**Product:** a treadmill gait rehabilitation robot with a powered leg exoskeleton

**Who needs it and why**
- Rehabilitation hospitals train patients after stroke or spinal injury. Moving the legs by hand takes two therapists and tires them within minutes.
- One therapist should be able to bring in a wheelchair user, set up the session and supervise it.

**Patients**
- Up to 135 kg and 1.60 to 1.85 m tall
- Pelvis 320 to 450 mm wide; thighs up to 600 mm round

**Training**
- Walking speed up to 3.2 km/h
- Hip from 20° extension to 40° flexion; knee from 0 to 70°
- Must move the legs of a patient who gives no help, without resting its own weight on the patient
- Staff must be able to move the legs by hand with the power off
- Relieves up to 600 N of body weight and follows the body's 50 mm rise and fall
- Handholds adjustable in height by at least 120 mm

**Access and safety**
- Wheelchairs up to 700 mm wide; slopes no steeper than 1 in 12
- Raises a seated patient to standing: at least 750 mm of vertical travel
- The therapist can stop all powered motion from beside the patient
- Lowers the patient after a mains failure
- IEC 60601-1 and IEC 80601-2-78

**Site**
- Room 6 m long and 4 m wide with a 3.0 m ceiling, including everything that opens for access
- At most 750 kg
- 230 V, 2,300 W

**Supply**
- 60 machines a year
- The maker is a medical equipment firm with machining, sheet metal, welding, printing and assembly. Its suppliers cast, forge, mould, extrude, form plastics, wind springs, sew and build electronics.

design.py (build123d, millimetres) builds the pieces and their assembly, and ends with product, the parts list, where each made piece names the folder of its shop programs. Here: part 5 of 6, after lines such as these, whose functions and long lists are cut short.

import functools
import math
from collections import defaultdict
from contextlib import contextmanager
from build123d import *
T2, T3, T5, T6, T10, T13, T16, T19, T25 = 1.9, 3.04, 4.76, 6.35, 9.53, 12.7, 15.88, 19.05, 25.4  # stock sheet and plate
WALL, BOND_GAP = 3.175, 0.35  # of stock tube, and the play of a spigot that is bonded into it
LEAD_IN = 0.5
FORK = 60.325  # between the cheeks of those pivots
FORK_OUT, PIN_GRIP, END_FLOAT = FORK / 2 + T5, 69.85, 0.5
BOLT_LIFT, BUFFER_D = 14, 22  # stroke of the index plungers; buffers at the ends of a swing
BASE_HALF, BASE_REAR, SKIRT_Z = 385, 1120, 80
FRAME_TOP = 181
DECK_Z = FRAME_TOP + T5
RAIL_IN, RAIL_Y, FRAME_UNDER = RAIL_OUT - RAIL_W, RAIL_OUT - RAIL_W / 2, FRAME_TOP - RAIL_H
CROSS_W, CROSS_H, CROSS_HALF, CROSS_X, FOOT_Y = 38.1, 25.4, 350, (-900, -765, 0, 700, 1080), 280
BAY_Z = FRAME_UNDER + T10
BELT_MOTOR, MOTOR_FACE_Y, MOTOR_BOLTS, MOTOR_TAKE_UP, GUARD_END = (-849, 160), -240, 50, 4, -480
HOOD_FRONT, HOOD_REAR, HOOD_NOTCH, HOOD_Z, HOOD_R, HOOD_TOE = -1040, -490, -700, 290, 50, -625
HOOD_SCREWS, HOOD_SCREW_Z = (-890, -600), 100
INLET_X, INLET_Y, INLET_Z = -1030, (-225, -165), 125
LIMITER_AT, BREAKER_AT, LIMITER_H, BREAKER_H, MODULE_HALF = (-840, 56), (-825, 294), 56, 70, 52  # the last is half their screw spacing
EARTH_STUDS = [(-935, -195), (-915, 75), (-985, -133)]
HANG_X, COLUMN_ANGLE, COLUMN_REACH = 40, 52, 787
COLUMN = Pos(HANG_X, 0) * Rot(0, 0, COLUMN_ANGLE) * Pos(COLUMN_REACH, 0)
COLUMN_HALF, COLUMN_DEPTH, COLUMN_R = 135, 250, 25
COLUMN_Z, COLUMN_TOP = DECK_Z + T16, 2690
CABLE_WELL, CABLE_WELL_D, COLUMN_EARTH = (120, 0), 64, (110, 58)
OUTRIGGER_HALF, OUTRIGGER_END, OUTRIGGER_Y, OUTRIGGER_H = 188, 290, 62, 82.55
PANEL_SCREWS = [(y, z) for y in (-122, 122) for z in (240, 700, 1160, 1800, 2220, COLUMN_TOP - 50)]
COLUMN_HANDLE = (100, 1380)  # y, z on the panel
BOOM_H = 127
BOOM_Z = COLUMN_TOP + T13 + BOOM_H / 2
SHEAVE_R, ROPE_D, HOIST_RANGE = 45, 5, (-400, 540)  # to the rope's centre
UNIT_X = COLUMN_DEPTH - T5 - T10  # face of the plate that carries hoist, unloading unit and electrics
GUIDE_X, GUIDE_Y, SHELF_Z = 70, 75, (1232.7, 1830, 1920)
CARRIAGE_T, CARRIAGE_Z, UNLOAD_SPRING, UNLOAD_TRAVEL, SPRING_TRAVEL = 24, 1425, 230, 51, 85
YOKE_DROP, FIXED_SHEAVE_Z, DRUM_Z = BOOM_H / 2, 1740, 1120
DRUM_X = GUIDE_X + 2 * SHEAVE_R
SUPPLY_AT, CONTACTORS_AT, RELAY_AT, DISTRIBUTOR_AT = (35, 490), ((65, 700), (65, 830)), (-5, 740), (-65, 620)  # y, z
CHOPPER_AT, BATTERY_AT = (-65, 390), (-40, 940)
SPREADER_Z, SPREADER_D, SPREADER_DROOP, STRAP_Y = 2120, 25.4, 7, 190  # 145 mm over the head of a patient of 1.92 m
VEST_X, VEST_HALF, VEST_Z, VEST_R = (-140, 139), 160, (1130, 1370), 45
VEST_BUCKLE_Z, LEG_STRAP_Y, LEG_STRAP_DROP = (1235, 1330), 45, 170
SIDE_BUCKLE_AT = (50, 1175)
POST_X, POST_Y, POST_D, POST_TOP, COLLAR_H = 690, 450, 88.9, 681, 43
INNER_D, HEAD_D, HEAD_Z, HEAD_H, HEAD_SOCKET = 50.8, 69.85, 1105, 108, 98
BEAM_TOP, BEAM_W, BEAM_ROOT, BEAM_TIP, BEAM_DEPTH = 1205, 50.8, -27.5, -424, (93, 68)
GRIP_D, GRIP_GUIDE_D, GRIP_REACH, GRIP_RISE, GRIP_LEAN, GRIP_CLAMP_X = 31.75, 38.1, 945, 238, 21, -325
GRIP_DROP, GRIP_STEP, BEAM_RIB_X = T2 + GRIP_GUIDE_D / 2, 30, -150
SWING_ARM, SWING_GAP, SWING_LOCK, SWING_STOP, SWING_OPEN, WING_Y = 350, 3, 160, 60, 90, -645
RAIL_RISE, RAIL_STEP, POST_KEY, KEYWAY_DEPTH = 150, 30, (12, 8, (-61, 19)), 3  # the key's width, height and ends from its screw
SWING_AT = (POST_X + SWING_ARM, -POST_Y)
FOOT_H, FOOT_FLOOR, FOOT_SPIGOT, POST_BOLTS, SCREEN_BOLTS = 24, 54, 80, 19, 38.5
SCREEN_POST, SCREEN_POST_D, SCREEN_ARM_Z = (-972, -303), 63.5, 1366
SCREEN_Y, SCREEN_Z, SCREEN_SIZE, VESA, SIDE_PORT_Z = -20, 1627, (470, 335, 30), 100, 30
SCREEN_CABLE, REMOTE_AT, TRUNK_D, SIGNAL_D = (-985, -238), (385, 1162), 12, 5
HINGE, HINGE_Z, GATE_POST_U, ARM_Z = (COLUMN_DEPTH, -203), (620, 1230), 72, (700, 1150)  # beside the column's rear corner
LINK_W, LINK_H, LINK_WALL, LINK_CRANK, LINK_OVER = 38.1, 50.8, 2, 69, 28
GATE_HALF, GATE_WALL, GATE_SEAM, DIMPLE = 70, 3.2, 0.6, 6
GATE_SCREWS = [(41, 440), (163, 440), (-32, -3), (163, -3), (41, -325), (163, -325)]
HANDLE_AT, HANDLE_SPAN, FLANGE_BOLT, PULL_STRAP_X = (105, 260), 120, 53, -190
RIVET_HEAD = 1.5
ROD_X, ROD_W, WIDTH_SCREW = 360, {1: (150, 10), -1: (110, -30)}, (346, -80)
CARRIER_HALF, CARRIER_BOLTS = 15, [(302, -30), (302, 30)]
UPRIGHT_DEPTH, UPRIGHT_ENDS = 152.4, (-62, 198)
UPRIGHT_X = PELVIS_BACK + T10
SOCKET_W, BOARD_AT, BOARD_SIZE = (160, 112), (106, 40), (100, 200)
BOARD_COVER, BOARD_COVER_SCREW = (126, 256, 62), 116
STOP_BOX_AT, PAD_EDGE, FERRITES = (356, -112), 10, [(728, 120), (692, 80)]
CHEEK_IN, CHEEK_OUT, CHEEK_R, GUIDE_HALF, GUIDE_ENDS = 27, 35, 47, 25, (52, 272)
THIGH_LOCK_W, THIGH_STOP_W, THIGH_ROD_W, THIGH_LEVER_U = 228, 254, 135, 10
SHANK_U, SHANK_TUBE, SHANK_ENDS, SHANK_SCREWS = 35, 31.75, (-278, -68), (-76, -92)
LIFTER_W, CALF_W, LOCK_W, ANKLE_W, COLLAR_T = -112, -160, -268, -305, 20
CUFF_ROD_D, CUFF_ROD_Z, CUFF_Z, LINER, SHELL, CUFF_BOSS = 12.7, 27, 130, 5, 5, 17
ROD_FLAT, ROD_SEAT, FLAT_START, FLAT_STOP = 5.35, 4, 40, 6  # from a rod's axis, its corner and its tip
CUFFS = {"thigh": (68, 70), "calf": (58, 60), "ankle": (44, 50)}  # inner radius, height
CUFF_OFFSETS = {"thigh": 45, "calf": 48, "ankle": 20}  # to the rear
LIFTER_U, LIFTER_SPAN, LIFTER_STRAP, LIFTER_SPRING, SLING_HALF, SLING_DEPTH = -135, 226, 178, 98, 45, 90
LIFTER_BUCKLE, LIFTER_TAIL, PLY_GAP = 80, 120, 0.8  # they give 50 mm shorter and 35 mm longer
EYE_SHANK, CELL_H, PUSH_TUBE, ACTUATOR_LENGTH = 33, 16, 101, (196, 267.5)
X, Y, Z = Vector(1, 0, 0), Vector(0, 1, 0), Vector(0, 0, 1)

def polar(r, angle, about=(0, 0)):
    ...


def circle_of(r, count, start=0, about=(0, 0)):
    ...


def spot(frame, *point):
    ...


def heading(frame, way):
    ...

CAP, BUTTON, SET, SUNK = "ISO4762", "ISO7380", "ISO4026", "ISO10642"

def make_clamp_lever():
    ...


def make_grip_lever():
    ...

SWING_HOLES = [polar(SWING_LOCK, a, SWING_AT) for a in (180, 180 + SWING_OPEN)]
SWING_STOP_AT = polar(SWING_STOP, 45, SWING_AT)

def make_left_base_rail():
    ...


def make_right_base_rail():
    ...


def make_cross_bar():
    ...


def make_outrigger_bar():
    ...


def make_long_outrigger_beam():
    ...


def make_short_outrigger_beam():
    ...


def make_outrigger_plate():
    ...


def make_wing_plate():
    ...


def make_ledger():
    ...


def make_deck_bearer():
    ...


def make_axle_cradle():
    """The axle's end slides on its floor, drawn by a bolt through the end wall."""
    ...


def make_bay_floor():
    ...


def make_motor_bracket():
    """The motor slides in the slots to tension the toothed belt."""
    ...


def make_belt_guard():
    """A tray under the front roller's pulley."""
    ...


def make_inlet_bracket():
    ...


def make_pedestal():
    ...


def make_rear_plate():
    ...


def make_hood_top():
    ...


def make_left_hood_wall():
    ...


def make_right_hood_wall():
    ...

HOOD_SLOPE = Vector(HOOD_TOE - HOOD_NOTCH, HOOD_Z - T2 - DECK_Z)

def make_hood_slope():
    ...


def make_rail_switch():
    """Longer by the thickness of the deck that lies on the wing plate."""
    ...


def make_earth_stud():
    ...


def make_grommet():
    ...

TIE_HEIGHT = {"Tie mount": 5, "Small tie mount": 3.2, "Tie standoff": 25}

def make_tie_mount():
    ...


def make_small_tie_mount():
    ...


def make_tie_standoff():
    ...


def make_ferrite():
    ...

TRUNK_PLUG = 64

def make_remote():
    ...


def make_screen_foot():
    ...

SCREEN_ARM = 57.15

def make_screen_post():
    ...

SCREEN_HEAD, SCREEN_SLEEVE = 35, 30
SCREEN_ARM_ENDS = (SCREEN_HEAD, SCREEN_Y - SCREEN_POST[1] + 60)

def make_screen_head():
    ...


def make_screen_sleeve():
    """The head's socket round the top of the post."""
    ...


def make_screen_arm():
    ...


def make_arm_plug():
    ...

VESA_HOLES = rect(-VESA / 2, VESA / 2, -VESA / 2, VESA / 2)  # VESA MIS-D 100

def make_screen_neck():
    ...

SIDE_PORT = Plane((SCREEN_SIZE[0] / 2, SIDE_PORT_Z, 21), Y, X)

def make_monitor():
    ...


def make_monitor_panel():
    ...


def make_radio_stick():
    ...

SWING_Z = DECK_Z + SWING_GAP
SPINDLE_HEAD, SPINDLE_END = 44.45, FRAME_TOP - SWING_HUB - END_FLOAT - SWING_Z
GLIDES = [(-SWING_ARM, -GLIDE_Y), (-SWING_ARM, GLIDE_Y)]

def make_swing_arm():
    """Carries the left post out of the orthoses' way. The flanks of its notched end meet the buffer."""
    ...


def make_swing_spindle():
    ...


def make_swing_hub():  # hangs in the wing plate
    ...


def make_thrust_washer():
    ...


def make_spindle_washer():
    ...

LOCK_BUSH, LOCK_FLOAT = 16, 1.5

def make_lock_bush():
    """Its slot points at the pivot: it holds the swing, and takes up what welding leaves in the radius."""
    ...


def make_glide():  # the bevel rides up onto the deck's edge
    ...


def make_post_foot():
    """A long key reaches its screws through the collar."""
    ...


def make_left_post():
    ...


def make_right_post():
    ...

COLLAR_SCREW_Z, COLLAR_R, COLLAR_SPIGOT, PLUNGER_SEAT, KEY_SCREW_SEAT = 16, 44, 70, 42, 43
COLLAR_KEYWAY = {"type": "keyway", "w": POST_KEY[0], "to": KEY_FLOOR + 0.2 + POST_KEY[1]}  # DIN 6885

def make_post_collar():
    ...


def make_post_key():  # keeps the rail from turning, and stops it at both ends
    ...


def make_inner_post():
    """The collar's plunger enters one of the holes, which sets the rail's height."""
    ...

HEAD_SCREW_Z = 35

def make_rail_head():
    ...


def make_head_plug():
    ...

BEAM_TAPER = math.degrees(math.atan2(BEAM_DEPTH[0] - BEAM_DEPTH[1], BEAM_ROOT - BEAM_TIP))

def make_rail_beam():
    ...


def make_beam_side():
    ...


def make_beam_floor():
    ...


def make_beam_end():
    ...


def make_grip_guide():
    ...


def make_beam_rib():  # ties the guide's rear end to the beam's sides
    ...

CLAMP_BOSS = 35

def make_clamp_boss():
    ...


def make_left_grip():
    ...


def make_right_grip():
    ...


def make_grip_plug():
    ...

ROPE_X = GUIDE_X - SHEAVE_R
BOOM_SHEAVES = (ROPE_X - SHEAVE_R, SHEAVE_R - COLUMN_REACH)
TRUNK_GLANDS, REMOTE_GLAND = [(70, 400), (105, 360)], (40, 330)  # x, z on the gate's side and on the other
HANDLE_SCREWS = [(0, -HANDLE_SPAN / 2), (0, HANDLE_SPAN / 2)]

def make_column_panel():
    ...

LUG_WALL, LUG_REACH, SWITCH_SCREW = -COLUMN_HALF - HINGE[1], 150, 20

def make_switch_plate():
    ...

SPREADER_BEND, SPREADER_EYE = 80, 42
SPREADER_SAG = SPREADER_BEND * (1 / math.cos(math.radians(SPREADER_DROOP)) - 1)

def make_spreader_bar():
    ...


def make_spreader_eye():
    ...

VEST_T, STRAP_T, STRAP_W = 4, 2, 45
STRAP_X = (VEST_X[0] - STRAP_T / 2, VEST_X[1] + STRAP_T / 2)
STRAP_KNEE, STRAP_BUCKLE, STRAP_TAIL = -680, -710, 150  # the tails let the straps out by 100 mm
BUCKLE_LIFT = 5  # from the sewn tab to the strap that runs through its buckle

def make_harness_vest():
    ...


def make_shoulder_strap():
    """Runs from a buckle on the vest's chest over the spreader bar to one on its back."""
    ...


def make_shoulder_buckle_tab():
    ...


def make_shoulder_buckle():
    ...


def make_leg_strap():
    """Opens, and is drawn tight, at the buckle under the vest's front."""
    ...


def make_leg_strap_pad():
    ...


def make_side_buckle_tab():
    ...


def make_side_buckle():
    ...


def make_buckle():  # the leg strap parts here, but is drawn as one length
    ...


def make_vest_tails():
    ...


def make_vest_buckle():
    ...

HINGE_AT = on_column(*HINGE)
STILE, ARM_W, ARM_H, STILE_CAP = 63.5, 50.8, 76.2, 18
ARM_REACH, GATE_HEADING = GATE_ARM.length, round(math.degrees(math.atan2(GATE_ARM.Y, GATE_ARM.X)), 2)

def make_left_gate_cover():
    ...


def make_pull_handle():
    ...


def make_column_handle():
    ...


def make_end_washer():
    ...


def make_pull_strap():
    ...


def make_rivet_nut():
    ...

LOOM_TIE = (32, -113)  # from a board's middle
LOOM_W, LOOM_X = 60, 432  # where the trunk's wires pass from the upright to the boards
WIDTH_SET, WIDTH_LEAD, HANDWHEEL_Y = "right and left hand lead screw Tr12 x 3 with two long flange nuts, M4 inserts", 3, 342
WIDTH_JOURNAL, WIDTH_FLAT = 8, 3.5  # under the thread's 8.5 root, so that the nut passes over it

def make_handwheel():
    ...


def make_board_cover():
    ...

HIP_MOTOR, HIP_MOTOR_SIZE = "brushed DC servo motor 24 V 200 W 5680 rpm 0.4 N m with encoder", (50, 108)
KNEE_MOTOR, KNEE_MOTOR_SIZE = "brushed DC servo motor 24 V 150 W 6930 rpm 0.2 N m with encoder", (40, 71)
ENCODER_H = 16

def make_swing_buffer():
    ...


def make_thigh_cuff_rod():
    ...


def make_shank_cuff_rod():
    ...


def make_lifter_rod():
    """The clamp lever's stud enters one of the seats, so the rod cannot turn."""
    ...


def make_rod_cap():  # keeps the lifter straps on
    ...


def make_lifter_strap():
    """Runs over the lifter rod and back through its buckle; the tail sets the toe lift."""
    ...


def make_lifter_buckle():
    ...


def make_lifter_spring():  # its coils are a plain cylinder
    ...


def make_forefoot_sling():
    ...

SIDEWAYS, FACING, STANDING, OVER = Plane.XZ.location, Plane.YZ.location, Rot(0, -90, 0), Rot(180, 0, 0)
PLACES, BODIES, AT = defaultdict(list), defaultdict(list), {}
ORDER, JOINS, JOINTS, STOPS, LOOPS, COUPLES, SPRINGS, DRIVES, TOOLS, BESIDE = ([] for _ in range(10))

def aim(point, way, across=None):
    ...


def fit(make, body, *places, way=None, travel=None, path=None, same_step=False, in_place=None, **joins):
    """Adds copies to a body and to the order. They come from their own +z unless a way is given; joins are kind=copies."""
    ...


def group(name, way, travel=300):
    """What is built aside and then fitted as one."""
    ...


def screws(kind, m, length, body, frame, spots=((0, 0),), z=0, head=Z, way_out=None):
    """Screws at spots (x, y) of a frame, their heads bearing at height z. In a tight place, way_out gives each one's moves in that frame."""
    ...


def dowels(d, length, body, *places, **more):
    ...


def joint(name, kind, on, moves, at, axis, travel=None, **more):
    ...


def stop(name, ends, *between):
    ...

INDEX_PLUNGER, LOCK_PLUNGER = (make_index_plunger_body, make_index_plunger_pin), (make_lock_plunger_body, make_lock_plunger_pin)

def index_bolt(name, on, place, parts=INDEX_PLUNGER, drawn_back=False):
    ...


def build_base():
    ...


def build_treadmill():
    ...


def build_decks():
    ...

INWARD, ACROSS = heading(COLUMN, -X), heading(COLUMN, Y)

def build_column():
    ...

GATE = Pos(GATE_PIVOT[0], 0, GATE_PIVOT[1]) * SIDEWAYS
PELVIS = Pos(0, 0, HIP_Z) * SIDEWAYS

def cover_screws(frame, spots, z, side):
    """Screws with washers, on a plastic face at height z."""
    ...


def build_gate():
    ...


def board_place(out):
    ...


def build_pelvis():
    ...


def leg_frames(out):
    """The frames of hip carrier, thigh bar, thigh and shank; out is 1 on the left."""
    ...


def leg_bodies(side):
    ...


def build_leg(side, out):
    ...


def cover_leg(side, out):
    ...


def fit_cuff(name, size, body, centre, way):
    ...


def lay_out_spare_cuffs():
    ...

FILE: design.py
def dress_leg(side, out):
    """Cuffs and foot lifter."""
    _, _, thigh, shank = leg_frames(out)
    _, _, lower, calf, ankle = leg_bodies(side)
    for size, body, frame, u, w in (("thigh", lower, thigh, THIGH_LEVER_U, THIGH_ROD_W), ("calf", calf, shank, SHANK_U, CALF_W), ("ankle", ankle, shank, SHANK_U, ANKLE_W)):
        r, centre = CUFFS[size][0], frame * aim((CUFF_OFFSETS[size], w, -out * CUFF_Z), Y * -out, X)
        with group(f"{side} {size} cuff and rod", heading(frame, X), 75 if size == "thigh" else 190):
            fit(make_thigh_cuff_rod if size == "thigh" else make_shank_cuff_rod, body, centre * Pos(r + CUFF_BOSS, CUFF_Z + CUFF_ROD_Z))
            shell, *_ = fit_cuff(f"{side} {size} cuff", size, body, centre, Y * out)
        fit(make_clamp_lever, body, frame * aim((u, w, out * (CUFF_ROD_Z + ROD_FLAT)), Z * out, (1, -0.5, 0)), travel=30)
    TOOLS.append({"on": shell, "at": spot(centre, r + LINER, 0), "payload_kg": 5})  # a heavy patient's lower leg
    corner = shank * aim((LIFTER_U, LIFTER_W, out * CUFF_ROD_Z), Y * out, -X)
    rod = fit(make_lifter_rod, calf, corner, way=heading(shank, -X), travel=70)
    fit(make_clamp_lever, calf, shank * aim((SHANK_U, LIFTER_W, out * (CUFF_ROD_Z + ROD_SEAT)), Z * out, (1, -0.5, 0)), travel=30)
    hanger, sides = shank * Pos(LIFTER_U, LIFTER_W, -out * CUFF_Z), (-SLING_HALF, SLING_HALF)
    hooks = hanger * Pos((CUFF_ROD_D + STRAP_T) / 2, -LIFTER_STRAP)
    with group(f"{side} foot lifter", Y * out, 125):
        coils = fit(make_lifter_spring, calf, *(hooks * aim((0, 0, z), Y, X) for z in sides))
        fit(make_forefoot_sling, calf, hooks * aim((0, -LIFTER_SPRING, 0), Y, X), way=heading(shank, -Y))
        for z, coil in zip(sides, coils):
            with group(f"{coil} strap", heading(shank, Y), 60):
                strap = fit(make_lifter_strap, calf, hanger * Pos(0, 0, z), tie=rod)
                fit(make_lifter_buckle, calf, AT[strap] * aim(((CUFF_ROD_D - PLY_GAP) / 2, -LIFTER_BUCKLE, 0), -X, Z), way=heading(shank, -Y), travel=130, clamp=strap)
            screws(BUTTON, 4, 6, calf, AT[coil], [(-STRAP_T / 2, 0)], 0, -X)
            screws(BUTTON, 4, 6, calf, AT[coil], [(0, -STRAP_T / 2)], -LIFTER_SPRING, -Y)
    fit(make_rod_cap, calf, corner * aim((0, -LIFTER_SPAN, 0), -Y), travel=20, press=rod)

def build_handrail(side, base, make_post, z):
    post, body = Pos(POST_X, side * POST_Y), f"{'left' if side < 0 else 'right'} rail"
    foot = fit(make_post_foot, base, post * Pos(0, 0, z), travel=40)
    screws(CAP, 8, 70, base, AT[foot], circle_of(POST_BOLTS, 4, 45), FOOT_FLOOR)
    outer = fit(make_post, base, post * Pos(0, 0, z + FOOT_H) * STANDING, way=Z, travel=100, glue=foot)
    screws(BUTTON, 6, 12, base, AT[foot], [(-POST_D / 2, 0)], FOOT_H + FOOT_SPIGOT / 2, -X)
    facing = post * Rot(0, 0, side * 30)
    level = facing * Pos(0, 0, POST_TOP + COLLAR_SCREW_Z)
    fit(make_post_collar, base, facing * Pos(0, 0, POST_TOP), travel=80, glue=outer)
    with group(f"{body} post", Z):
        inner = fit(make_inner_post, body, level * STANDING)
        key = fit(make_post_key, base, level * aim((COLLAR_KEYWAY["to"] - POST_KEY[1], 0, 0), X, Z))
    screws(BUTTON, 6, 20, base, level, [(KEY_SCREW_SEAT, 0)], 0, X)
    bolt = index_bolt(f"{body} lock", base, level * aim((-PLUNGER_SEAT, 0, 0), -X))
    joint(f"{body} height", "slide", base, body, level.position, Z, (0, RAIL_RISE), holds_by=[bolt, inner], after={f"{body} lock": BOLT_LIFT})
    stop(f"{body} height", (0, RAIL_RISE), key, inner)
    top, line = post * Pos(0, 0, BEAM_TOP), post * Pos(0, 0, BEAM_TOP - GRIP_DROP)
    with group(f"{body} beam", Z):
        guide = fit(make_grip_guide, body, line)
        boss = fit(make_clamp_boss, body, line * Pos(GRIP_CLAMP_X, 0, -GRIP_GUIDE_D / 2 - CLAMP_BOSS), way=-Z, weld=guide)
        end = fit(make_beam_end, body, top * Pos(BEAM_TIP, 0) * FACING, way=-X, weld=guide)
        beam = fit(make_rail_beam, body, top, weld=end)
        rib = fit(make_beam_rib, body, line * Pos(BEAM_RIB_X, 0) * FACING, way=-Z, weld=[guide, beam])
        cheek = fit(make_beam_side, body, top * Pos(0, BEAM_W / 2) * SIDEWAYS, way=Y, weld=[beam, end, rib])
        fit(make_beam_floor, body, top * Pos(BEAM_ROOT, 0, -BEAM_DEPTH[0]) * Rot(0, BEAM_TAPER, 0), way=-Z, weld=[beam, cheek, boss])
        head = fit(make_rail_head, body, post * Pos(0, 0, HEAD_Z), way=X, weld=[beam, cheek], glue=inner)
        fit(make_head_plug, body, post * Pos(0, 0, HEAD_Z + HEAD_H), press=head)
        grip = fit(make_left_grip if side < 0 else make_right_grip, body, line * Rot(90 + side * GRIP_LEAN, 0, 0), way=-X)
        fit(make_grip_plug, body, AT[grip] * aim((-GRIP_REACH, GRIP_RISE, 0), Y), press=grip)
        fit(make_grip_lever, body, line * Pos(GRIP_CLAMP_X, 0, GRIP_D / 2 - WALL - LEAD_IN) * OVER)
    screws(SET, 8, 8, body, post, [(INNER_D / 2 + 8, 0)], HEAD_Z + HEAD_SCREW_Z, X)


def build_handrails():
    build_handrail(1, "frame", make_right_post, DECK_Z)
    fit(make_remote, "right rail", aim((REMOTE_AT[0], POST_Y + BEAM_W / 2, REMOTE_AT[1]), Y, -X), magnet="Rail beam-1")
    body, pivot = "left handrail", Pos(*SWING_AT, SWING_Z)
    catches = fit(make_lock_bush, "frame", *(aim((*at, DECK_Z - LOCK_BUSH), Z, Vector(at) - Vector(SWING_AT)) for at in SWING_HOLES), press="Wing plate-1")
    peg = dowels(16, 45, "frame", Pos(*SWING_STOP_AT, FRAME_TOP - T19), press="Wing plate-1")
    buffer = fit(make_swing_buffer, "frame", Pos(*SWING_STOP_AT, SWING_Z), press=peg)
    fit(make_thrust_washer, "frame", Pos(*SWING_AT, DECK_Z))
    with group("swing arm", Z):
        arm = fit(make_swing_arm, body, pivot)
        fit(make_swing_spindle, body, pivot, travel=150, weld=arm)
        fit(make_glide, body, *(pivot * Pos(*at) for at in GLIDES), way=-Z, press=arm)
    end = pivot * Pos(0, 0, SPINDLE_END) * OVER
    fit(make_spindle_washer, body, end, travel=20)
    screws(CAP, 10, 20, body, end, z=4)
    bolt = index_bolt("handrail lock", body, pivot * Pos(-SWING_LOCK, 0, T25), LOCK_PLUNGER)
    plate = fit(make_switch_plate, "frame", aim((*SWING_HOLES[0], FRAME_TOP - T19), -Z, X))
    screws(CAP, 5, 16, "frame", AT[plate], circle_of(SWITCH_SCREW, 2), T5)
    fit(make_rail_switch, "frame", AT[plate] * Pos(0, 0, T5))  # sees the plunger's tip from below
    build_handrail(-1, body, make_left_post, SWING_Z + T25)
    joint(body, "hinge", "frame", body, pivot.position, Z, (0, SWING_OPEN), holds_by=[bolt, catches[0]], after={"handrail lock": BOLT_LIFT})
    stop(body, (0, SWING_OPEN), arm, buffer)


SCREEN = Pos(SCREEN_POST[0] + T6 / 2, SCREEN_Y, SCREEN_Z) * FACING


def build_hood_and_screen():
    with group("hood", Z):
        top = fit(make_hood_top, "frame", Pos(0, 0, HOOD_Z - T2))
        walls = [fit(make, "frame", Pos(), way=-Z, weld=top) for make in (make_left_hood_wall, make_right_hood_wall)]
        fit(make_hood_slope, "frame", Pos(HOOD_NOTCH, 0, HOOD_Z - T2) * Rot(0, X.get_angle(HOOD_SLOPE), 0), way=X, weld=[top, *walls])
        fit(make_grommet, "frame", Pos(*SCREEN_CABLE, HOOD_Z - T2), snap=top)
    fit(make_earth_stud, "frame", aim((HOOD_SCREWS[0], BASE_HALF, HOOD_SCREW_Z), Y))  # earths the hood
    for side, places in ((-1, HOOD_SCREWS), (1, HOOD_SCREWS[1:])):
        screws(BUTTON, 5, 10, "frame", Pos(), [(x, side * BASE_HALF) for x in places], HOOD_SCREW_Z, Y * side)
    with group("screen", Z):
        foot = fit(make_screen_foot, "frame", Pos(*SCREEN_POST, HOOD_Z))
        post = fit(make_screen_post, "frame", Pos(*SCREEN_POST, HOOD_Z + FOOT_H) * STANDING, way=Z, travel=100, glue=foot)
        screws(BUTTON, 6, 12, "frame", AT[foot], [(-SCREEN_POST_D / 2, 0)], FOOT_H + FOOT_SPIGOT / 2, -X)
        sleeve = fit(make_screen_sleeve, "frame", Pos(*SCREEN_POST, SCREEN_ARM_Z - SCREEN_ARM / 2 - SCREEN_SLEEVE) * STANDING, way=Z, weld=post)
        head = fit(make_screen_head, "frame", Pos(*SCREEN_POST, SCREEN_ARM_Z) * Rot(0, 0, 90), weld=sleeve)
        arm = fit(make_screen_arm, "frame", AT[head], weld=head)
        fit(make_screen_neck, "frame", SCREEN, way=Z, weld=arm)
        fit(make_arm_plug, "frame", AT[arm] * aim((SCREEN_ARM_ENDS[1], 0, 0), X, Y), press=arm)
        monitor = fit(make_monitor, "frame", SCREEN)
        fit(make_monitor_panel, "frame", SCREEN, same_step=True)
        screws(CAP, 4, 14, "frame", SCREEN, VESA_HOLES, -T6, -Z)
        fit(make_radio_stick, "frame", SCREEN * SIDE_PORT.location, travel=20, press=monitor)
    screws(BUTTON, 6, 35, "frame", AT[foot], circle_of(SCREEN_BOLTS, 4, 45), FOOT_H)


def close_covers():
    wheel = fit(make_handwheel, "width screw", PELVIS * Pos(*WIDTH_SCREW, -HANDWHEEL_Y) * OVER, travel=25)
    screws(SET, 5, 8, "width screw", AT[wheel], [(WIDTH_FLAT + 8, 0)], 7, X)
    for out in (1, -1):
        fit(make_board_cover, "pelvis", board_place(out), travel=250)
        screws(CAP, 4, 10, "pelvis", board_place(out), [(0, -BOARD_COVER_SCREW), (0, BOARD_COVER_SCREW)], 4)
    with group("left gate cover", -Y):
        fit(make_left_gate_cover, "gate", GATE)
        handle = fit(make_pull_handle, "gate", GATE * Pos(*HANDLE_AT, GATE_HALF))
        cover_screws(AT[handle], HANDLE_SCREWS, -GATE_WALL, -1)
    cover_screws(GATE, GATE_SCREWS, GATE_HALF - DIMPLE, 1)
    nut = fit(make_rivet_nut, "lower link", GATE * Pos(PULL_STRAP_X, 0, -LINK_W / 2) * Rot(0, 180, 0), travel=20, crimp="Lower link-1")  # its bulge inside the tube is left off
    strap = fit(make_pull_strap, "lower link", AT[nut] * Pos(0, 0, RIVET_HEAD), travel=15)
    fit(make_end_washer, "lower link", AT[strap] * Pos(0, 0, STRAP_T), travel=15)
    screws(BUTTON, 6, 16, "lower link", AT[strap], z=STRAP_T + 2)
    with group("column panel", INWARD, travel=20):
        panel = fit(make_column_panel, "frame", COLUMN * FACING)
        handle = fit(make_column_handle, "frame", AT[panel] * Pos(*COLUMN_HANDLE, -T2) * OVER)
        screws(BUTTON, 6, 12, "frame", AT[handle], HANDLE_SCREWS, -T2, -Z)
    fit(make_earth_stud, "frame", COLUMN * FACING * aim((*PANEL_SCREWS[-1], -T2), -Z))  # earths the panel
    screws(BUTTON, 5, 10, "frame", COLUMN * FACING, PANEL_SCREWS[:-1], -T2, -Z)


SPREADER = Pos(HANG_X, 0, SPREADER_Z)
ROPE_END, ROPE_LEAVES = (HANG_X, 0, SPREADER_Z + SPREADER_EYE + 7), (HANG_X, 0, BOOM_Z - BOOM_H / 2)


def build_harness():
    with group("harness", -X):
        bar = fit(make_spreader_bar, "spreader", SPREADER * FACING)
        fit(make_spreader_eye, "spreader", SPREADER * Pos(0, 0, -SPREADER_SAG) * SIDEWAYS, way=-X, weld=bar)
        straps = [SPREADER * Rot(-side * SPREADER_DROOP, 0, 0) * Pos(0, side * STRAP_Y) * SIDEWAYS for side in (-1, 1)]
        buckles = [[], []]
        with group("vest", -Z):
            vest = fit(make_harness_vest, "spreader", Pos(HANG_X, 0, VEST_Z[0]))
            for place, pair in zip(straps, buckles):
                for x, way in zip(STRAP_X, (-X, X)):
                    tab = fit(make_shoulder_buckle_tab, "spreader", place * aim((x, STRAP_BUCKLE, 0), way, Y.cross(way)), sew=vest)
                    pair.append(fit(make_shoulder_buckle, "spreader", AT[tab] * Pos(0, 0, BUCKLE_LIFT), same_step=True))
        for place, pair in zip(straps, buckles):
            fit(make_shoulder_strap, "spreader", place, in_place="threaded", tie=bar, clamp=pair)  # they hang over the bar, inside its hooks
        for side in (-1, 1):
            loop = Pos(HANG_X, side * LEG_STRAP_Y, VEST_Z[0]) * SIDEWAYS
            buckle = fit(make_buckle, "spreader", loop * aim((STRAP_X[0], -30, 0), -X, Z))
            strap = fit(make_leg_strap, "spreader", loop, in_place="threaded", sew=vest, clamp=buckle)
            fit(make_leg_strap_pad, "spreader", loop, way=Y * side, glue=strap)
            tab = fit(make_side_buckle_tab, "spreader", aim((HANG_X + SIDE_BUCKLE_AT[0], side * VEST_HALF, SIDE_BUCKLE_AT[1]), Y * side, X), sew=vest)
            fit(make_side_buckle, "spreader", AT[tab], same_step=True)
        for z in VEST_BUCKLE_Z:
            tails = fit(make_vest_tails, "spreader", aim((HANG_X + VEST_X[0], 0, z), -X, Y), sew=vest)
            fit(make_vest_buckle, "spreader", AT[tails], same_step=True)
    joint("hoist", "cord", "frame", "spreader", ROPE_LEAVES, -Z, HOIST_RANGE)


# The rope is 5 mm HMPE braid; its ends are spliced round the drum's bollard and over a thimble in the spreader's eye
# It runs from the drum over the measuring sheave, under the moving sheave and through the boom to the spreader
MOVING_Z = CARRIAGE_Z - YOKE_DROP
ROPE = [("frame", DRUM_X + SHEAVE_R, DRUM_Z, Z), ("frame", DRUM_X + SHEAVE_R, FIXED_SHEAVE_Z, Z), ("frame", DRUM_X, FIXED_SHEAVE_Z + SHEAVE_R, -X), ("frame", DRUM_X - SHEAVE_R, FIXED_SHEAVE_Z, -Z),
        ("sheave carriage", GUIDE_X + SHEAVE_R, MOVING_Z, -Z), ("sheave carriage", GUIDE_X, MOVING_Z - SHEAVE_R, -X), ("sheave carriage", ROPE_X, MOVING_Z, Z), ("frame", ROPE_X, BOOM_Z, Z),
        *(("frame", x, BOOM_Z + SHEAVE_R, -X) for x in BOOM_SHEAVES), ("frame", -COLUMN_REACH, BOOM_Z, -Z)]

# ---------------------------------------------------------------- wiring
HARNESSES = []
MAINS = [("L", "brown"), ("N", "blue"), ("PE", "green-yellow")]
BUS = [("+24V", "brown"), ("GND", "blue"), ("CANH", "yellow"), ("CANL", "green")]
LEG_AMPS = (11, 6)  # of hip and knee motor at rated torque
DRIVE_POWER = [("+24V_DRIVE", "red"), ("GND", "black")]
STOP_LOOP = [("STOP1A", "white"), ("STOP1B", "grey"), ("STOP2A", "pink"), ("STOP2B", "violet")]  # through the button on the pelvis unit
REMOTE_LOOP = [("STOP1B", "white"), ("STOP1C", "grey"), ("STOP2B", "pink"), ("STOP2C", "violet")]  # and on through the remote's
RELAY_LOOP = [STOP_LOOP[0], REMOTE_LOOP[1], STOP_LOOP[2], REMOTE_LOOP[3]]


def harness(name, ends, runs, holds=None, wires=(), cables=()):
    """It is laid after the last step of the order so far."""
    HARNESSES.append({"name": name, "after": ORDER[-1]["put"][-1], "ends": ends, "holds": holds or {}, "runs": runs, "wires": list(wires), "cables": list(cables)})


def terminal(on, by, at, out, frame=Pos(), **more):
    ways = {key: heading(frame, more.pop(key)) for key in ("row", "exit") if key in more}
    return {"on": on, "by": by, "at": spot(frame, *at), "out": heading(frame, out), **ways, **more}


def tie(on, at, along, frame=Pos()):
    return {"tie": on, "at": spot(frame, *at), "along": heading(frame, along)}


def mounted_tie(make, body, host, frame, at, normal, along, d, travel=15):
    """Fits a tie mount to a face, and ties a bundle of diameter d to it."""
    place = frame * aim(at, normal, along)
    return tie(fit(make, body, place, travel=travel, **({"glue": host} if host else {})), (0, 0, TIE_HEIGHT[make.title] + d / 2), X, place)


def gland_hold(name):
    return {"by": name, "at": spot(AT[name], 0, 0, 7), "along": heading(AT[name], Z)}


def led(frame, *points):
    return [spot(frame, *p) for p in points]


def covered(cover, *via):
    return {"via": via, "cover": cover}


def cable(kind, d, a, b, *groups):
    """Groups are (cores, amps) or (cores, amps, size); pins count up at both ends."""
    cores = [(net, " ".join([colour, *size]), amps * (net != "PE")) for rows, amps, *size in groups for net, colour in rows]
    return {"kind": kind, "d": d, "from": a, "to": b, "cores": [[net, str(pin), str(pin), colour, amps] for pin, (net, colour, amps) in enumerate(cores, 1)]}


def mains_wires(a, b, size, amps, count=3):
    return [[net, f"{a}.{pin}", f"{b}.{pin}", f"{size} mm2 {colour}", amps * (net != "PE")] for pin, (net, colour) in enumerate(MAINS[:count], 1)]


COMPUTER_TOP, DRIVE_TOP, TRANSFORMER_TOP, DISTRIBUTOR_X = BAY_Z + 50, BAY_Z + 65, BAY_Z + 90, UNIT_X - 40


def distributor(by, z, aside=0, **more):
    return terminal("Distributor-1", by, (DISTRIBUTOR_X, DISTRIBUTOR_AT[0] + aside, z), -X, COLUMN, row=Y, **more)


def supply_pole(y):
    return terminal("Power supply-1", "ferrule", (UNIT_X - 64, y, SUPPLY_AT[1] + 110), -X, COLUMN)


def contactor_pole(k, side):
    y, z = CONTACTORS_AT[k - 1]
    return terminal(f"Contactor-{k}", "ferrule", (UNIT_X - 75, y + side * 11, z - 15), -X, COLUMN)


def module_poles(name, along, top):
    return terminal(name, "ferrule", (0, along, top), Z, AT[name], row=X, pitch=9)


def button_tabs(name):
    return terminal(name, "spade 2.8", (0, 0, -30), -Z, AT[name], row=X, pitch=7)


def wire_bay():
    inlets = [terminal(f"Mains inlet-{k}", "spade 6.3", (INLET_X + 45, y, INLET_Z + 8), X, row=Y, pitch=10) for k, y in enumerate(INLET_Y, 1)]
    studs = [terminal(f"Earth stud-{k}", "ring M5", (*at, BAY_Z), out, row=Z) for k, at, out in zip((1, 2, 3), EARTH_STUDS, (Y, Y, X))]
    harness("Inlet wiring", {"inlet": inlets[0], "stud": studs[0], "limiter": module_poles("Inrush limiter-1", 35, LIMITER_H)},
            [["inlet", 160, [-935, -215, 140], [-925, -160, 125], "stud"], ["inlet", 430, [-935, -220, 170], [-920, -170, 215], [-918, -20, 215], [-890, 50, 205], "limiter"]],
            wires=[["PE", "inlet.3", "stud.1", "1.5 mm2 green-yellow"]], cables=[cable("3x1.5 cable", 7.1, "inlet", "limiter", (MAINS, 10))])
    harness("Primary wiring", {"limiter": module_poles("Inrush limiter-1", -35, LIMITER_H), "primary": terminal("Transformer-1", "ferrule", (-785, 142, TRANSFORMER_TOP), Z, row=X, pitch=8)},
            [["limiter", 145, "primary"]], cables=[cable("3x1.5 cable", 7.1, "limiter", "primary", (MAINS, 10))])
    harness("Secondary wiring", {"secondary": terminal("Transformer-1", "ferrule", (-785, 208, TRANSFORMER_TOP), Z, row=X, pitch=8), "breaker": module_poles("Secondary breaker-1", -35, BREAKER_H)},
            [["secondary", 140, "breaker"]], cables=[cable("3x1.5 cable", 7.1, "secondary", "breaker", (MAINS, 10))])
    harness("Computer supply", {"inlet": inlets[1], "stud": studs[2], "computer": terminal("Computer-1", "pluggable 5.08 3", (-952, -85, COMPUTER_TOP), Z, row=X)},
            [["inlet", 145, [-950, -150, 160], [-952, -110, 185], "computer"], ["inlet", 120, [-930, -150, 115], "stud"]],
            wires=[*mains_wires("inlet", "computer", 1.5, 0.3), ["PE", "inlet.3", "stud.1", "1.5 mm2 green-yellow"]])
    harness("Belt drive supply", {"breaker": module_poles("Secondary breaker-1", 37, BREAKER_H), "stud": studs[1],
                                  "drive": terminal("Servo drive-1", "pluggable 5.08 3", (-952, 225, DRIVE_TOP), Z, row=Y)},
            [["breaker", 175, [-905, 255, 215], "drive"], ["stud", 220, [-922, 125, 150], [-930, 190, 200], "drive"]],
            wires=[*mains_wires("breaker", "drive", 1.5, 7, 2), ["PE", "stud.1", "drive.3", "1.5 mm2 green-yellow"]])
    top = BELT_MOTOR[1] + 55
    harness("Belt motor cable", {"drive": terminal("Servo drive-1", "pluggable 5.08 4", (-952, 170, DRIVE_TOP), Z, row=Y), "motor": terminal("Belt motor-1", "M17 4", (-850, -60, top), Z, exit=Y)},
            [["motor", 300, [-880, 50, 240], [-935, 135, 230], "drive"]],
            cables=[cable("4x1.0 screened cable", 7.4, "drive", "motor", ([("U", "black"), ("V", "brown"), ("W", "grey"), MAINS[2]], 7))])
    harness("Belt encoder cable", {"drive": terminal("Servo drive-1", "Micro-Fit 2x2", (-975, 120, DRIVE_TOP), Z, row=Y), "motor": terminal("Belt motor-1", "M12 4", (-882, -60, top), Z, exit=Y, keyed="D-coded")},
            [["motor", 245, [-905, 20, 232], [-955, 90, 220], "drive"]],
            cables=[cable("4x0.14 screened cable", SIGNAL_D, "drive", "motor", ([("+5V", "red"), ("GND", "black"), ("DATA+", "white"), ("DATA-", "blue")], 0.1))])
    harness("Belt bus", {"computer": terminal("Computer-1", "RJ45", (-1008, 15, COMPUTER_TOP), Z, row=Y), "drive": terminal("Servo drive-1", "RJ45", (-1008, 125, DRIVE_TOP), Z, row=Y)},
            [["computer", 180, [-1008, 70, 225], "drive"]], cables=[{"kind": "Cat6", "d": SIGNAL_D, "from": "computer", "to": "drive", "amps": 0.1}])


def wire_column():
    holds = {f"rail {k}": mounted_tie(make_tie_mount, "frame", "Right base rail-1", Pos(), (x, RAIL_IN, z), -Y, X, 13) for k, (x, z) in enumerate(((-520, 120), (-200, 120), (120, 110)), 1)}
    holds["rail 0"] = mounted_tie(make_tie_mount, "frame", "Right base rail-1", Pos(), (-780, RAIL_Y - 10, FRAME_TOP), Z, X, 13)
    holds["under"] = mounted_tie(make_tie_mount, "frame", "Right base rail-1", COLUMN, (-340, 0, FRAME_UNDER), -Z, X, 13)
    holds["outrigger"] = mounted_tie(make_tie_mount, "frame", "Long outrigger beam-1", COLUMN, (-60, OUTRIGGER_Y - 5, FRAME_UNDER), -Z, X, 13)
    harness("Column loom", {"breaker": module_poles("Secondary breaker-1", 22, BREAKER_H), "computer": terminal("Computer-1", "M12 4", (-965, 15, COMPUTER_TOP), Z),
                            "drive": terminal("Servo drive-1", "M8 4", (-990, 265, DRIVE_TOP), Z), "supply": terminal("Power supply-1", "ferrule", (UNIT_X - 40, 10, SUPPLY_AT[1] - 125), -Z, COLUMN, row=Y, pitch=9),
                            "hub": distributor("pluggable 3.81 4", 505, keyed="coding pins"), "relay": terminal("Safety relay-1", "pluggable 3.81 4", (UNIT_X - 85, RELAY_AT[0], RELAY_AT[1] - 49), -Z, COLUMN, row=Y, keyed="coding pins")},
            [["breaker", 170, [-840, 315, 225], "rail 0"], ["computer", 540, [-965, 70, 258], [-930, 250, 255], [-860, 335, 200], "rail 0"], ["drive", 260, [-950, 300, 220], [-870, 340, 196], "rail 0"],
             ["rail 0", 295, [-720, 325, 190], [-660, 308, 165], [-610, 306, 140], [-570, 308, 122], "rail 1", 330, "rail 2", 330, "rail 3", 222, [250, 300, 75], "under", 300, "outrigger", 320, *led(COLUMN, (30, 15, 70), (105, 0, 130)), "fork"],
             ["fork", 160, "supply"], ["fork", 315, *led(COLUMN, (135, -40, 450)), "hub"], ["fork", 465, *led(COLUMN, (140, 0, 500)), "relay"]],
            {**holds, "fork": {"at": spot(COLUMN, *CABLE_WELL, 235), "along": Z}},
            cables=[cable("3x1.5 cable", 7.1, "breaker", "supply", (MAINS, 7)), cable("4x0.34 screened cable", SIGNAL_D, "computer", "hub", (BUS[:2], 1.1), (BUS[2:], 0.1)),
                    cable("4x0.25 cable", 4.4, "relay", "drive", ([("STO1", "brown"), ("STO1_GND", "white"), ("STO2", "blue"), ("STO2_GND", "black")], 0.05))])
    stud = fit(make_earth_stud, "frame", COLUMN * Pos(*COLUMN_EARTH, COLUMN_Z + 1), path=[Z * 90, INWARD * 200])
    harness("Column earth", {"supply": terminal("Power supply-1", "ferrule", (UNIT_X - 40, COLUMN_EARTH[1], SUPPLY_AT[1] - 125), -Z, COLUMN), "stud": terminal(stud, "ring M5", (*COLUMN_EARTH, COLUMN_Z), X, COLUMN, row=Z)},
            [["supply", 205, *led(COLUMN, (185, COLUMN_EARTH[1], 245)), "stud"]], wires=[["PE", "supply.1", "stud.1", "1.5 mm2 green-yellow"]])
    for name, net, colour, amps, a, length, way, b in (
            ("Contactor feed", "+24V", "red", 57, supply_pole(54), 125, [], contactor_pole(1, -1)),
            ("Contactor link", "+24V_LINK", "red", 57, contactor_pole(1, 1), 170, [], contactor_pole(2, 1)),
            ("Drive feed", "+24V_DRIVE", "red", 57, contactor_pole(2, -1), 320, [(95, 30, 770), (105, -35, 665)], distributor("ferrule", 646)),
            ("Logic feed", "+24V", "brown", 5, supply_pole(5), 160, [(120, -28, 606)], distributor("ferrule", 614)),
            ("Return lead", "GND", "black", 62, supply_pole(25), 215, [(98, -22, 616)], distributor("ferrule", 630))):  # each bears all that the supply can give
        harness(name, {"a": a, "b": b}, [["a", length, *led(COLUMN, *way), "b"]], wires=[[net, "a.1", "b.1", f"16 mm2 {colour} silicone flex", amps]])
    relay_top = RELAY_AT[1] + 49
    coils = {f"coil {k}": terminal(f"Contactor-{k}", "spade 4.8", (UNIT_X - 50, y, z + 35), Z, COLUMN, row=X, pitch=10) for k, (y, z) in enumerate(CONTACTORS_AT, 1)}
    reset = (("RESET", "relay.11", "reset.1"), ("RESET_PRESSED", "reset.2", "coil 2.3"), ("K2_OPEN", "coil 2.4", "coil 1.3"), ("K1_OPEN", "coil 1.4", "relay.12"))
    harness("Safety wiring", {"hub": distributor("pluggable 3.81 6", 665), "relay": terminal("Safety relay-1", "pluggable 3.81 12", (UNIT_X - 70, RELAY_AT[0], relay_top), Z, COLUMN, row=X),
                              **coils, "reset": button_tabs("Reset button-1")},
            [covered("ties", "hub", 230, *led(COLUMN, (150, -35, 700), (110, -25, 790)), "fork"), ["relay", 65, "fork"], ["fork", 140, *led(COLUMN, (150, 25, 790)), "coil 1"],
             ["fork", 170, *led(COLUMN, (165, 26, 860), (182, 35, 912)), "coil 2"], ["fork", 155, *led(COLUMN, (55, 45, 890)), "reset"]], {"fork": {"at": spot(COLUMN, 125, 0, 840), "along": ACROSS}},
            wires=[*([net, f"hub.{pin}", f"relay.{pin}", f"0.5 mm2 {colour}", 1 if pin < 3 else 0.05] for pin, (net, colour) in enumerate(BUS[:2] + RELAY_LOOP, 1)),
                   *([net, f"relay.{4 + 2 * k + pin}", f"coil {k}.{pin}", f"0.5 mm2 {colour}", 0.4] for k in (1, 2) for pin, net, colour in ((1, f"COIL{k}", "orange"), (2, "GND", "blue"))),
                   *([*wire, "0.5 mm2 yellow", 0.05] for wire in reset)])
    harness("Chopper lead", {"hub": distributor("pluggable 5.08 2", 482, amps=20), "chopper": terminal("Brake chopper-1", "ferrule", (UNIT_X - 45, CHOPPER_AT[0], CHOPPER_AT[1] + 28), -X, COLUMN, row=Y, pitch=9)},
            [["hub", 85, "chopper"]], wires=[[net, f"hub.{pin}", f"chopper.{pin}", f"2.5 mm2 {colour} silicone flex", 4] for pin, (net, colour) in enumerate(DRIVE_POWER, 1)])
    harness("Battery charging lead", {"hub": distributor("pluggable 3.81 2", 758), "battery": terminal("Backup battery-1", "pluggable 3.81 2", (UNIT_X - 58, DISTRIBUTOR_AT[0], BATTERY_AT[1] - 75), -Z, COLUMN, row=Y)},
            [["hub", 115, "battery"]], wires=[[net, f"hub.{pin}", f"battery.{pin}", f"0.5 mm2 {colour}", 1] for pin, (net, colour) in enumerate(BUS[:2], 1)])
    harness("Emergency lowering", {"battery": terminal("Backup battery-1", "pluggable 5.08 2", (UNIT_X - 70, -75, BATTERY_AT[1] + 55), -X, COLUMN, row=Y), "button": button_tabs("Lowering button-1"),
                                   "motor": terminal("Winch motor-1", "M17 4", (DRUM_X - 38, 44, DRUM_Z - 125), -Y, COLUMN)},
            [["battery", 90, "motor"], ["button", 225, *led(COLUMN, (48, -5, 1000), (90, -45, 997)), "motor"]],
            wires=[["+24V_BACKUP", "battery.1", "motor.1", "1.5 mm2 red", 8], ["GND", "battery.2", "motor.2", "1.5 mm2 black", 8],
                   ["LOWER_A", "button.1", "motor.3", "0.5 mm2 white", 0.02], ["LOWER_B", "button.2", "motor.4", "0.5 mm2 grey", 0.02]])
    hybrid = ((DRIVE_POWER, 14), (BUS, 0.2, "0.25 mm2"))
    harness("Hoist cable", {"hub": distributor("pluggable 5.08 6", 692, amps=20, keyed="coding pins"), "motor": terminal("Winch motor-1", "M23 6", (DRUM_X - 38, 44, DRUM_Z - 190), -Y, COLUMN)},
            [["hub", 350, *led(COLUMN, (95, -72, 750), (105, -80, 870)), "motor"]], cables=[cable("2x2.5+4x0.25 screened cable", 9.5, "hub", "motor", *hybrid)])
    holds = {f"wall {k}": mounted_tie(make_tie_mount, "frame", "Rear column half-1", COLUMN, (150, T5 - COLUMN_HALF, z), Y, Z, 13.5) for k, z in enumerate((880, 1170, 1460, 1640))}
    harness("Unloading loom", {"hub": distributor("pluggable 5.08 6", 715, amps=20, keyed="coding pins"), "input": distributor("pluggable 3.81 3", 738, -14, keyed="coding pins"),
                               "motor": terminal("Unloading motor-1", "M23 6", (GUIDE_X, -29.5, SHELF_Z[2] + 145), -Y, COLUMN, exit=-Z),
                               "pin": terminal("Rope load pin-1", "M8 3", (DRUM_X, -PIN_GRIP / 2 - 14, FIXED_SHEAVE_Z), -Y, COLUMN)},
            [["hub", 215, *led(COLUMN, (130, -85, 770)), "wall 0"], ["input", 175, *led(COLUMN, (152, -85, 780)), "wall 0"], ["wall 0", 300, "wall 1", 300, "wall 2", 190, "wall 3"], ["wall 3", 125, "pin"],
             ["wall 3", 440, *led(COLUMN, (115, -116, 1835), (80, -80, 1960)), "motor"]], holds,
            cables=[cable("2x2.5+4x0.25 screened cable", 9.5, "hub", "motor", *hybrid), cable("3x0.25 screened cable", 4.4, "input", "pin", ([*BUS[:2], ("ROPE_FORCE", "black")], 0.05))])


def wire_gate():
    holds = {f"wall {k}": mounted_tie(make_tie_mount, "frame", "Rear column half-1", COLUMN, (110, T5 - COLUMN_HALF, z), Y, Z, SIGNAL_D) for k, z in enumerate((930, 1170))}
    harness("Gate switch lead", {"hub": distributor("pluggable 3.81 3", 738, 14, keyed="coding pins", fitted_in_place=True), "switch": terminal("Gate switch-1", "lead", (0, 0, 23), Z, AT["Gate switch-1"])},
            [["switch", 265, "gland"], ["gland", 245, *led(COLUMN, (175, -85, 1310), (140, -116, 1245)), "wall 1"], ["wall 1", 245, "wall 0", 250, *led(COLUMN, (125, -70, 790)), "hub"]], {**holds, "gland": gland_hold("Remote gland-2")},
            cables=[cable("3x0.25 cable", SIGNAL_D, "hub", "switch", ([*BUS[:2], ("GATE_BOLTED", "black")], 0.02))])

def wire_pelvis():
    swing, rear = Pos(*HINGE_AT) * Rot(0, 0, GATE_HEADING), UPRIGHT_X + UPRIGHT_DEPTH
    holds = {f"arm {k}": mounted_tie(make_tie_mount, "gate", "Gate arm-1", swing, (x, 0, ARM_Z[0] - ARM_H / 2), -Z, X, 20) for k, x in enumerate((200, 440))}
    holds["housing"] = mounted_tie(make_tie_mount, "gate", "Right gate cover-1", GATE, (15, -75, -GATE_HALF), -Z, -X, 20)
    holds["upright"] = mounted_tie(make_tie_mount, "pelvis", "Pelvis upright-1", PELVIS, (rear - 26, -2, -FORK / 2), -Z, (1, 0.6, 0), 20, 220)
    ends, runs = {}, [["arm 0", 245, "arm 1", 520, [1030, 170, 640], [1130, 140, 690], [1110, 100, 820], "housing", 730, [836, 70, 800], [700, 62, 775], [540, 62, 850], [490, 60, 960], "upright"]]
    for k, (x, z), w, at, (reach, loop, tail) in zip((1, 2), TRUNK_GLANDS, SOCKET_W, FERRITES, ((790, 415, 113), (755, 375, 76))):
        place = PELVIS * aim((*at, 0), (1, -0.9, 0))
        holds[f"ferrite {k}"] = {"by": fit(make_ferrite, "pelvis", place, way=-Y), "at": place.position, "along": heading(place, Z)}
        holds[f"gland {k}"] = gland_hold(f"Trunk gland-{k}")
        ends[f"hub {k}"] = distributor(f"pluggable 5.08 {16 - 4 * k}", 620 - 28 * k, amps=20, keyed="coding pins", fitted_in_place=True)
        ends[f"plug {k}"] = terminal(f"Trunk socket-{k}", "M23 12", (0, 0, TRUNK_PLUG), Z, AT[f"Trunk plug-{k}"], drawn=f"Trunk plug-{k}", keyed="key position")
        runs += [[f"hub {k}", 315, *led(COLUMN, (x + 15, -55, 520), (x, -55, z + 60)), f"gland {k}", 555 - 15 * k, *led(COLUMN, (x + 50, -245, z + 50), (195, -285, 570)), "arm 0"],
                 ["upright", loop, *led(PELVIS, (reach - 80, 5 - 25 * k, -40), (reach, w - 110, -15)), f"ferrite {k}", tail, f"plug {k}"]]
    power = ((DRIVE_POWER * 2, sum(LEG_AMPS) / 2), (BUS, 0.2, "0.25 mm2"))
    harness("Trunk cables", ends, runs, holds, cables=[cable("4x2.5+8x0.25 screened robot cable", TRUNK_D, "hub 1", "plug 1", *power, (STOP_LOOP, 0.05, "0.25 mm2")),
                                                       cable("4x2.5+4x0.25 screened robot cable", TRUNK_D, "hub 2", "plug 2", *power)])
    for k, side, out in ((1, "Left", 1), (2, "Right", -1)):
        ends = {"socket": terminal(f"Trunk socket-{k}", "solder", (0, 0, -14), -Z, AT[f"Trunk socket-{k}"], pins={str(n): spot(AT[f"Trunk socket-{k}"], *at, -14) for n, at in enumerate(circle_of(9, 12), 1)}),
                "power": {"board": f"Leg board-{k}", "ref": "J1"}, "bus": {"board": f"Leg board-{k}", "ref": "J2"}}
        runs = [covered("tape", "socket", 245 - 35 * k, *led(PELVIS, (470, SOCKET_W[k - 1] - 35, 0), (LOOM_X + 4, LOOM_W, out * 24)), "fork"), ["fork", 59, "power"], ["fork", 55, "bus"]]
        wires = [*([net, f"socket.{n}", f"power.{pin}", f"AWG14 {colour} silicone", sum(LEG_AMPS) / 2] for n, (pin, (net, colour)) in enumerate(zip((1, 3, 2, 4), DRIVE_POWER * 2), 1)),
                 *([net, f"socket.{pin + 4}", f"bus.{pin}", f"AWG24 {colour}", 0.2] for pin, (net, colour) in enumerate(BUS, 1))]
        if out > 0:
            ends["button"] = terminal("Stop button box-1", "JST XH 4", (24, 0, 18), X, AT["Stop button box-1"], row=Y)
            runs.append(covered("sleeve", "button", 380, *led(PELVIS, (415, 195, 75), (420, 160, 37), (424, 85, 37), (LOOM_X - 3, LOOM_W + 6, 26), (450, 110, 10)), "socket"))
            wires += [[net, f"socket.{pin + 8}", f"button.{pin}", f"AWG24 {colour}", 0.05] for pin, (net, colour) in enumerate(STOP_LOOP, 1)]
        harness(f"{side} board feed", ends, runs, {"fork": {"at": spot(PELVIS, LOOM_X + 3, LOOM_W, out * 62), "along": Y}}, wires)


def wire_leg(side, out):
    hip, _, thigh, _ = leg_frames(out)
    carrier, k = leg_bodies(side)[0], 1 + (out < 0)
    head = f"Actuator head-{2 * k - 1}"
    inner, outer = (f"{cheek}-{k}" for cheek in ("Hip cheek", "Hip cheek cap")[::out])

    def way(frame, *points):
        return [spot(frame, u, w, out * z) for u, w, z in points]

    holds = {"board": mounted_tie(make_tie_standoff, "pelvis", None, board_place(out), (-out * LOOM_TIE[0], LOOM_TIE[1], 0), Z, Y, 10),
             "carrier": mounted_tie(make_small_tie_mount, carrier, f"{side.title()} hip carrier-1", hip, (378, 46, -out * CARRIER_HALF), Z * -out, (-1, 0.7, 0), 10),
             "rear": tie(inner, (188, 49, -out * 31), X, hip), "middle": tie(inner, (128, 49, -out * 31), X, hip), "outer": tie(outer, (128, 46, out * 31), X, hip),
             "front": mounted_tie(make_small_tie_mount, carrier, inner, hip, (4, 38, -out * CHEEK_OUT), Z * -out, (-1, 0.2, 0), 6.4),
             "head": mounted_tie(make_small_tie_mount, f"{side} knee actuator", head, AT[head], (-50.5, out * 22.4, 8), (-0.2146, out, 0), Z, 6.4),
             "thigh": tie(f"Knee motor-{k}", (0, out * 23.5, -40), Z, AT[f"Knee motor-{k}"])}
    ends, wires, cables, runs = {}, [], [], []
    for n, (name, size, amps) in enumerate(zip(("hip", "knee"), (16, 18), LEG_AMPS)):
        net, copy, motor = name.upper(), 2 * k - n, f"{name.title()} motor-{k}"
        cell, facing = AT[f"Load cell-{copy}"], Vector(*polar(1, (50, 130)[n]))
        ends |= {f"{name} power": {"board": f"Leg board-{k}", "ref": f"J{3 + 2 * n}"}, f"{name} sensors": {"board": f"Leg board-{k}", "ref": f"J{4 + 2 * n}"},
                 f"{name} motor": terminal(motor, "lead", (0, 0, -(HIP_MOTOR_SIZE, KNEE_MOTOR_SIZE)[n][1] - ENCODER_H), -Z, AT[motor], row=X, pitch=3),
                 f"{name} angle": terminal(f"Joint encoder-{copy}", "JST GH 3", facing * 19 + Z * out * (CHEEK_OUT + 6), facing, (hip, thigh)[n], row=facing.cross(Z)),
                 f"{name} cell": terminal(f"Load cell-{copy}", "JST GH 4", ((12, -12)[n], 0, CELL_H / 2), (X, -X)[n], cell, row=Y, exit=Z)}
        runs += [[f"{name} power", 200, *led(board_place(out), ((-30, 30)[n], 15, 48), (-out * 10, -60, 36)), "board"], [f"{name} sensors", 44 if n == k - 1 else 82, "board"]]
        wires += [[f"{net}_M{pole}", f"{name} power.{pole}", f"{name} motor.{pole}", f"AWG{size} {colour} silicone flex", amps] for pole, colour in ((1, "red"), (2, "black"))]
        pins = iter(range(1, 12))
        for unit, first, nets in (("motor", 3, ("+5V", "GND", f"{net}_A", f"{net}_B")), ("angle", 1, ("+5V", "GND", f"{net}_ANGLE")), ("cell", 1, ("+3V3", "GND", f"{net}_CELL_P", f"{net}_CELL_N"))):
            cores = [[line, str(next(pins)), str(first + j), colour, 0.03] for j, (line, colour) in enumerate(zip(nets, ("red", "black", "green", "white")))]
            cables.append({"kind": f"{len(nets)}x0.05 screened robot cable", "d": 2.2, "from": f"{name} sensors", "to": f"{name} {unit}", "cores": cores})
    runs += [covered("grey braid", "board", 470, *way(hip, (432, -170, -95), (415, -225, -60), (398, -150, -26), (398, 0, -24)), "carrier", 200, *way(hip, (325, 56, -23), (270, 52, -26)), "rear"),
             ["rear", 63, "middle", 127, *way(hip, (70, 44, -40)), "front"],
             covered("grey braid", "front", 400, *way(hip, (-55, 48, -30), (-150, 52, -28), (-210, 25, -28)), *way(thigh, (-125, 320, -28), (-100, 275, -28)), "head", 45, "thigh"),
             ["middle", 130, *way(hip, (80, 32, -21), (72, 5, -14)), "hip motor"], ["rear", 178, *way(hip, (135, 70, 0)), "hip cell"],
             ["rear", 100, *way(hip, (160, 56, 0)), "outer", 130, *way(hip, (70, 48, 39)), "hip angle"],
             ["thigh", 140, *way(thigh, (-108, 130, -32), (-102, 106, -17)), "knee motor"], ["thigh", 240, *way(thigh, (-85, 125, -36), (-85, 95, 10)), "knee cell"],
             ["thigh", 270, *way(thigh, (-115, 120, -15), (-95, 70, 25), (-50, 45, 41)), "knee angle"]]
    harness(f"{side.title()} leg loom", ends, runs, holds, wires, cables)


def wire_remote():
    harness("Remote lead", {"hub": distributor("pluggable 3.81 8", 532, fitted_in_place=True), "remote": terminal("Remote-1", "lead", (0, -42, 11), -Y, AT["Remote-1"])},
            [["hub", 375, *led(COLUMN, (90, 10, 480), (45, 65, 370)), "gland"], ["gland", 1320, [365, 770, 300], [370, 640, 240], [420, 540, 450], [415, 505, 700], "remote"]],
            {"gland": gland_hold("Remote gland-1")},  # the last 400 mm are coiled, and stretch as the rail is raised
            cables=[cable("8x0.14 cable", SIGNAL_D, "hub", "remote", (BUS + REMOTE_LOOP, 0.05))])


def wire_rail_switch():
    """Runs behind a cross bar and up the column's cable well."""
    holds = {f"bar {k}": mounted_tie(make_small_tie_mount, "frame", "Cross bar-4", Pos(), (CROSS_X[3] + CROSS_W / 2, y, FRAME_UNDER - CROSS_H / 2), X, Y, SIGNAL_D) for k, y in enumerate((-320, 0, 320))}
    holds["beam"] = mounted_tie(make_small_tie_mount, "frame", "Short outrigger beam-1", COLUMN, (0, -OUTRIGGER_Y, FRAME_UNDER), -Z, (0.7, 1, 0), SIGNAL_D)
    harness("Rail switch lead", {"hub": distributor("pluggable 3.81 3", 482, -22, keyed="coding pins"), "switch": terminal("Rail switch-1", "lead", (0, 0, 23), Z, AT["Rail switch-1"])},
            [["switch", 262, [862, -447, 85], [770, -400, 66], "bar 0", 330, "bar 1", 330, "bar 2", 330, [726, 385, 68], "beam", 575,
              *led(COLUMN, (60, -15, 68), (126, -14, 130), (136, -18, 215), (146, -70, 330), (142, -90, 425)), "hub"]], holds,
            cables=[cable("3x0.25 cable", SIGNAL_D, "hub", "switch", ([*BUS[:2], ("RAIL_BOLTED", "black")], 0.02))])


def wire_screen_and_mains():
    harness("Screen cables", {"video": terminal("Computer-1", "HDMI", (-1008, -75, COMPUTER_TOP), Z, row=Y, after="@harness"), "supply": terminal("Computer-1", "barrel", (-985, -75, COMPUTER_TOP), Z, after="@harness"),
                              "data": terminal("Computer-1", "USB-A", (-1000, -48, COMPUTER_TOP), Z, row=X, after="@harness"), "touch": terminal("Monitor-1", "USB-B", (112, -120, 6), -Y, SCREEN, row=X),
                              "picture": terminal("Monitor-1", "HDMI", (65, -120, 6), -Y, SCREEN, row=X), "power": terminal("Monitor-1", "barrel", (90, -120, 6), -Y, SCREEN)},
            [["picture", 120, "arm"], ["power", 135, "arm"], ["touch", 145, "arm"], covered("braid", "arm", 775, [-938, 10, 1040], [-950, -130, 900], [-968, -250, 800], "post", 455, [*SCREEN_CABLE, HOOD_Z + 20], "fork"),
             ["fork", 225, [-1000, -180, 215], [-1008, -110, 215], "video"], ["fork", 220, [-982, -180, 212], [-985, -110, 205], "supply"], ["fork", 260, [-995, -170, 225], [-998, -85, 228], "data"]],
            {"arm": mounted_tie(make_small_tie_mount, "frame", "Screen arm-1", Pos(), (SCREEN_POST[0] + SCREEN_ARM / 2, 30, SCREEN_ARM_Z), X, Z, 12),
             "post": {"by": "tape", "on": "Screen post-1", "at": [SCREEN_POST[0], SCREEN_POST[1] + SCREEN_POST_D / 2 + 6.5, 718], "along": Z},
             "fork": {"at": [*SCREEN_CABLE, HOOD_Z - 20], "along": Z}},
            cables=[{"kind": "HDMI cable", "d": 6, "from": "video", "to": "picture", "amps": 0.05}, {"kind": "USB cable", "d": 4, "from": "data", "to": "touch", "amps": 0.3},
                    cable("2x0.5 cable", 4.4, "supply", "power", (BUS[:2], 1.1))])
    for k, (name, y, amps) in enumerate(zip(("Drive", "Computer"), INLET_Y, (10, 0.3)), 1):
        harness(f"{name} mains cord", {"inlet": terminal(f"Mains inlet-{k}", "C19", (INLET_X - 3, y, INLET_Z - 10), -X, row=Y), "wall": {"by": "open", "at": [-1380, y - 130, 5], "out": [1, 1, 0]}},
                [["inlet", 380, [-1190, y - 10, 40], "wall"]], cables=[cable("3x1.5 cable", 8, "inlet", "wall", (MAINS, amps))])


build_base()
build_treadmill()
wire_bay()
build_decks()
build_column()
wire_column()
build_gate()
wire_gate()
build_pelvis()
wire_pelvis()
for step in (build_leg, wire_leg, cover_leg, dress_leg):
    step("left", 1)
    step("right", -1)
build_handrails()
wire_remote()
wire_rail_switch()
close_covers()
build_harness()
build_hood_and_screen()
wire_screen_and_mains()
lay_out_spare_cuffs()

if __name__ == "__main__":
    assembly = Compound(children=[
        *[place * make_left_base_rail() for place in PLACES["Left base rail"]],  # Left base rail
        *[place * make_right_base_rail() for place in PLACES["Right base rail"]],  # Right base rail
        *[place * make_cross_bar() for place in PLACES["Cross bar"]],  # Cross bar
        *[place * make_deck_bearer() for place in PLACES["Deck bearer"]],  # Deck bearer
        *[place * make_rear_plate() for place in PLACES["Rear plate"]],  # Rear plate
        *[place * make_long_outrigger_beam() for place in PLACES["Long outrigger beam"]],  # Long outrigger beam
        *[place * make_short_outrigger_beam() for place in PLACES["Short outrigger beam"]],  # Short outrigger beam
        *[place * make_outrigger_bar() for place in PLACES["Outrigger bar"]],  # Outrigger bar
        *[place * make_outrigger_plate() for place in PLACES["Outrigger plate"]],  # Outrigger plate
        *[place * make_wing_plate() for place in PLACES["Wing plate"]],  # Wing plate
        *[place * make_swing_hub() for place in PLACES["Swing hub"]],  # Swing hub
        *[place * make_ledger() for place in PLACES["Ledger"]],  # Ledger
        *[place * make_axle_cradle() for place in PLACES["Axle cradle"]],  # Axle cradle
        *[place * make_bay_floor() for place in PLACES["Bay floor"]],  # Bay floor
        *[place * make_belt_guard() for place in PLACES["Belt guard"]],  # Belt guard
        *[place * make_motor_bracket() for place in PLACES["Motor bracket"]],  # Motor bracket
        *[place * make_inlet_bracket() for place in PLACES["Inlet bracket"]],  # Inlet bracket
        *[place * make_pedestal() for place in PLACES["Pedestal"]],  # Pedestal
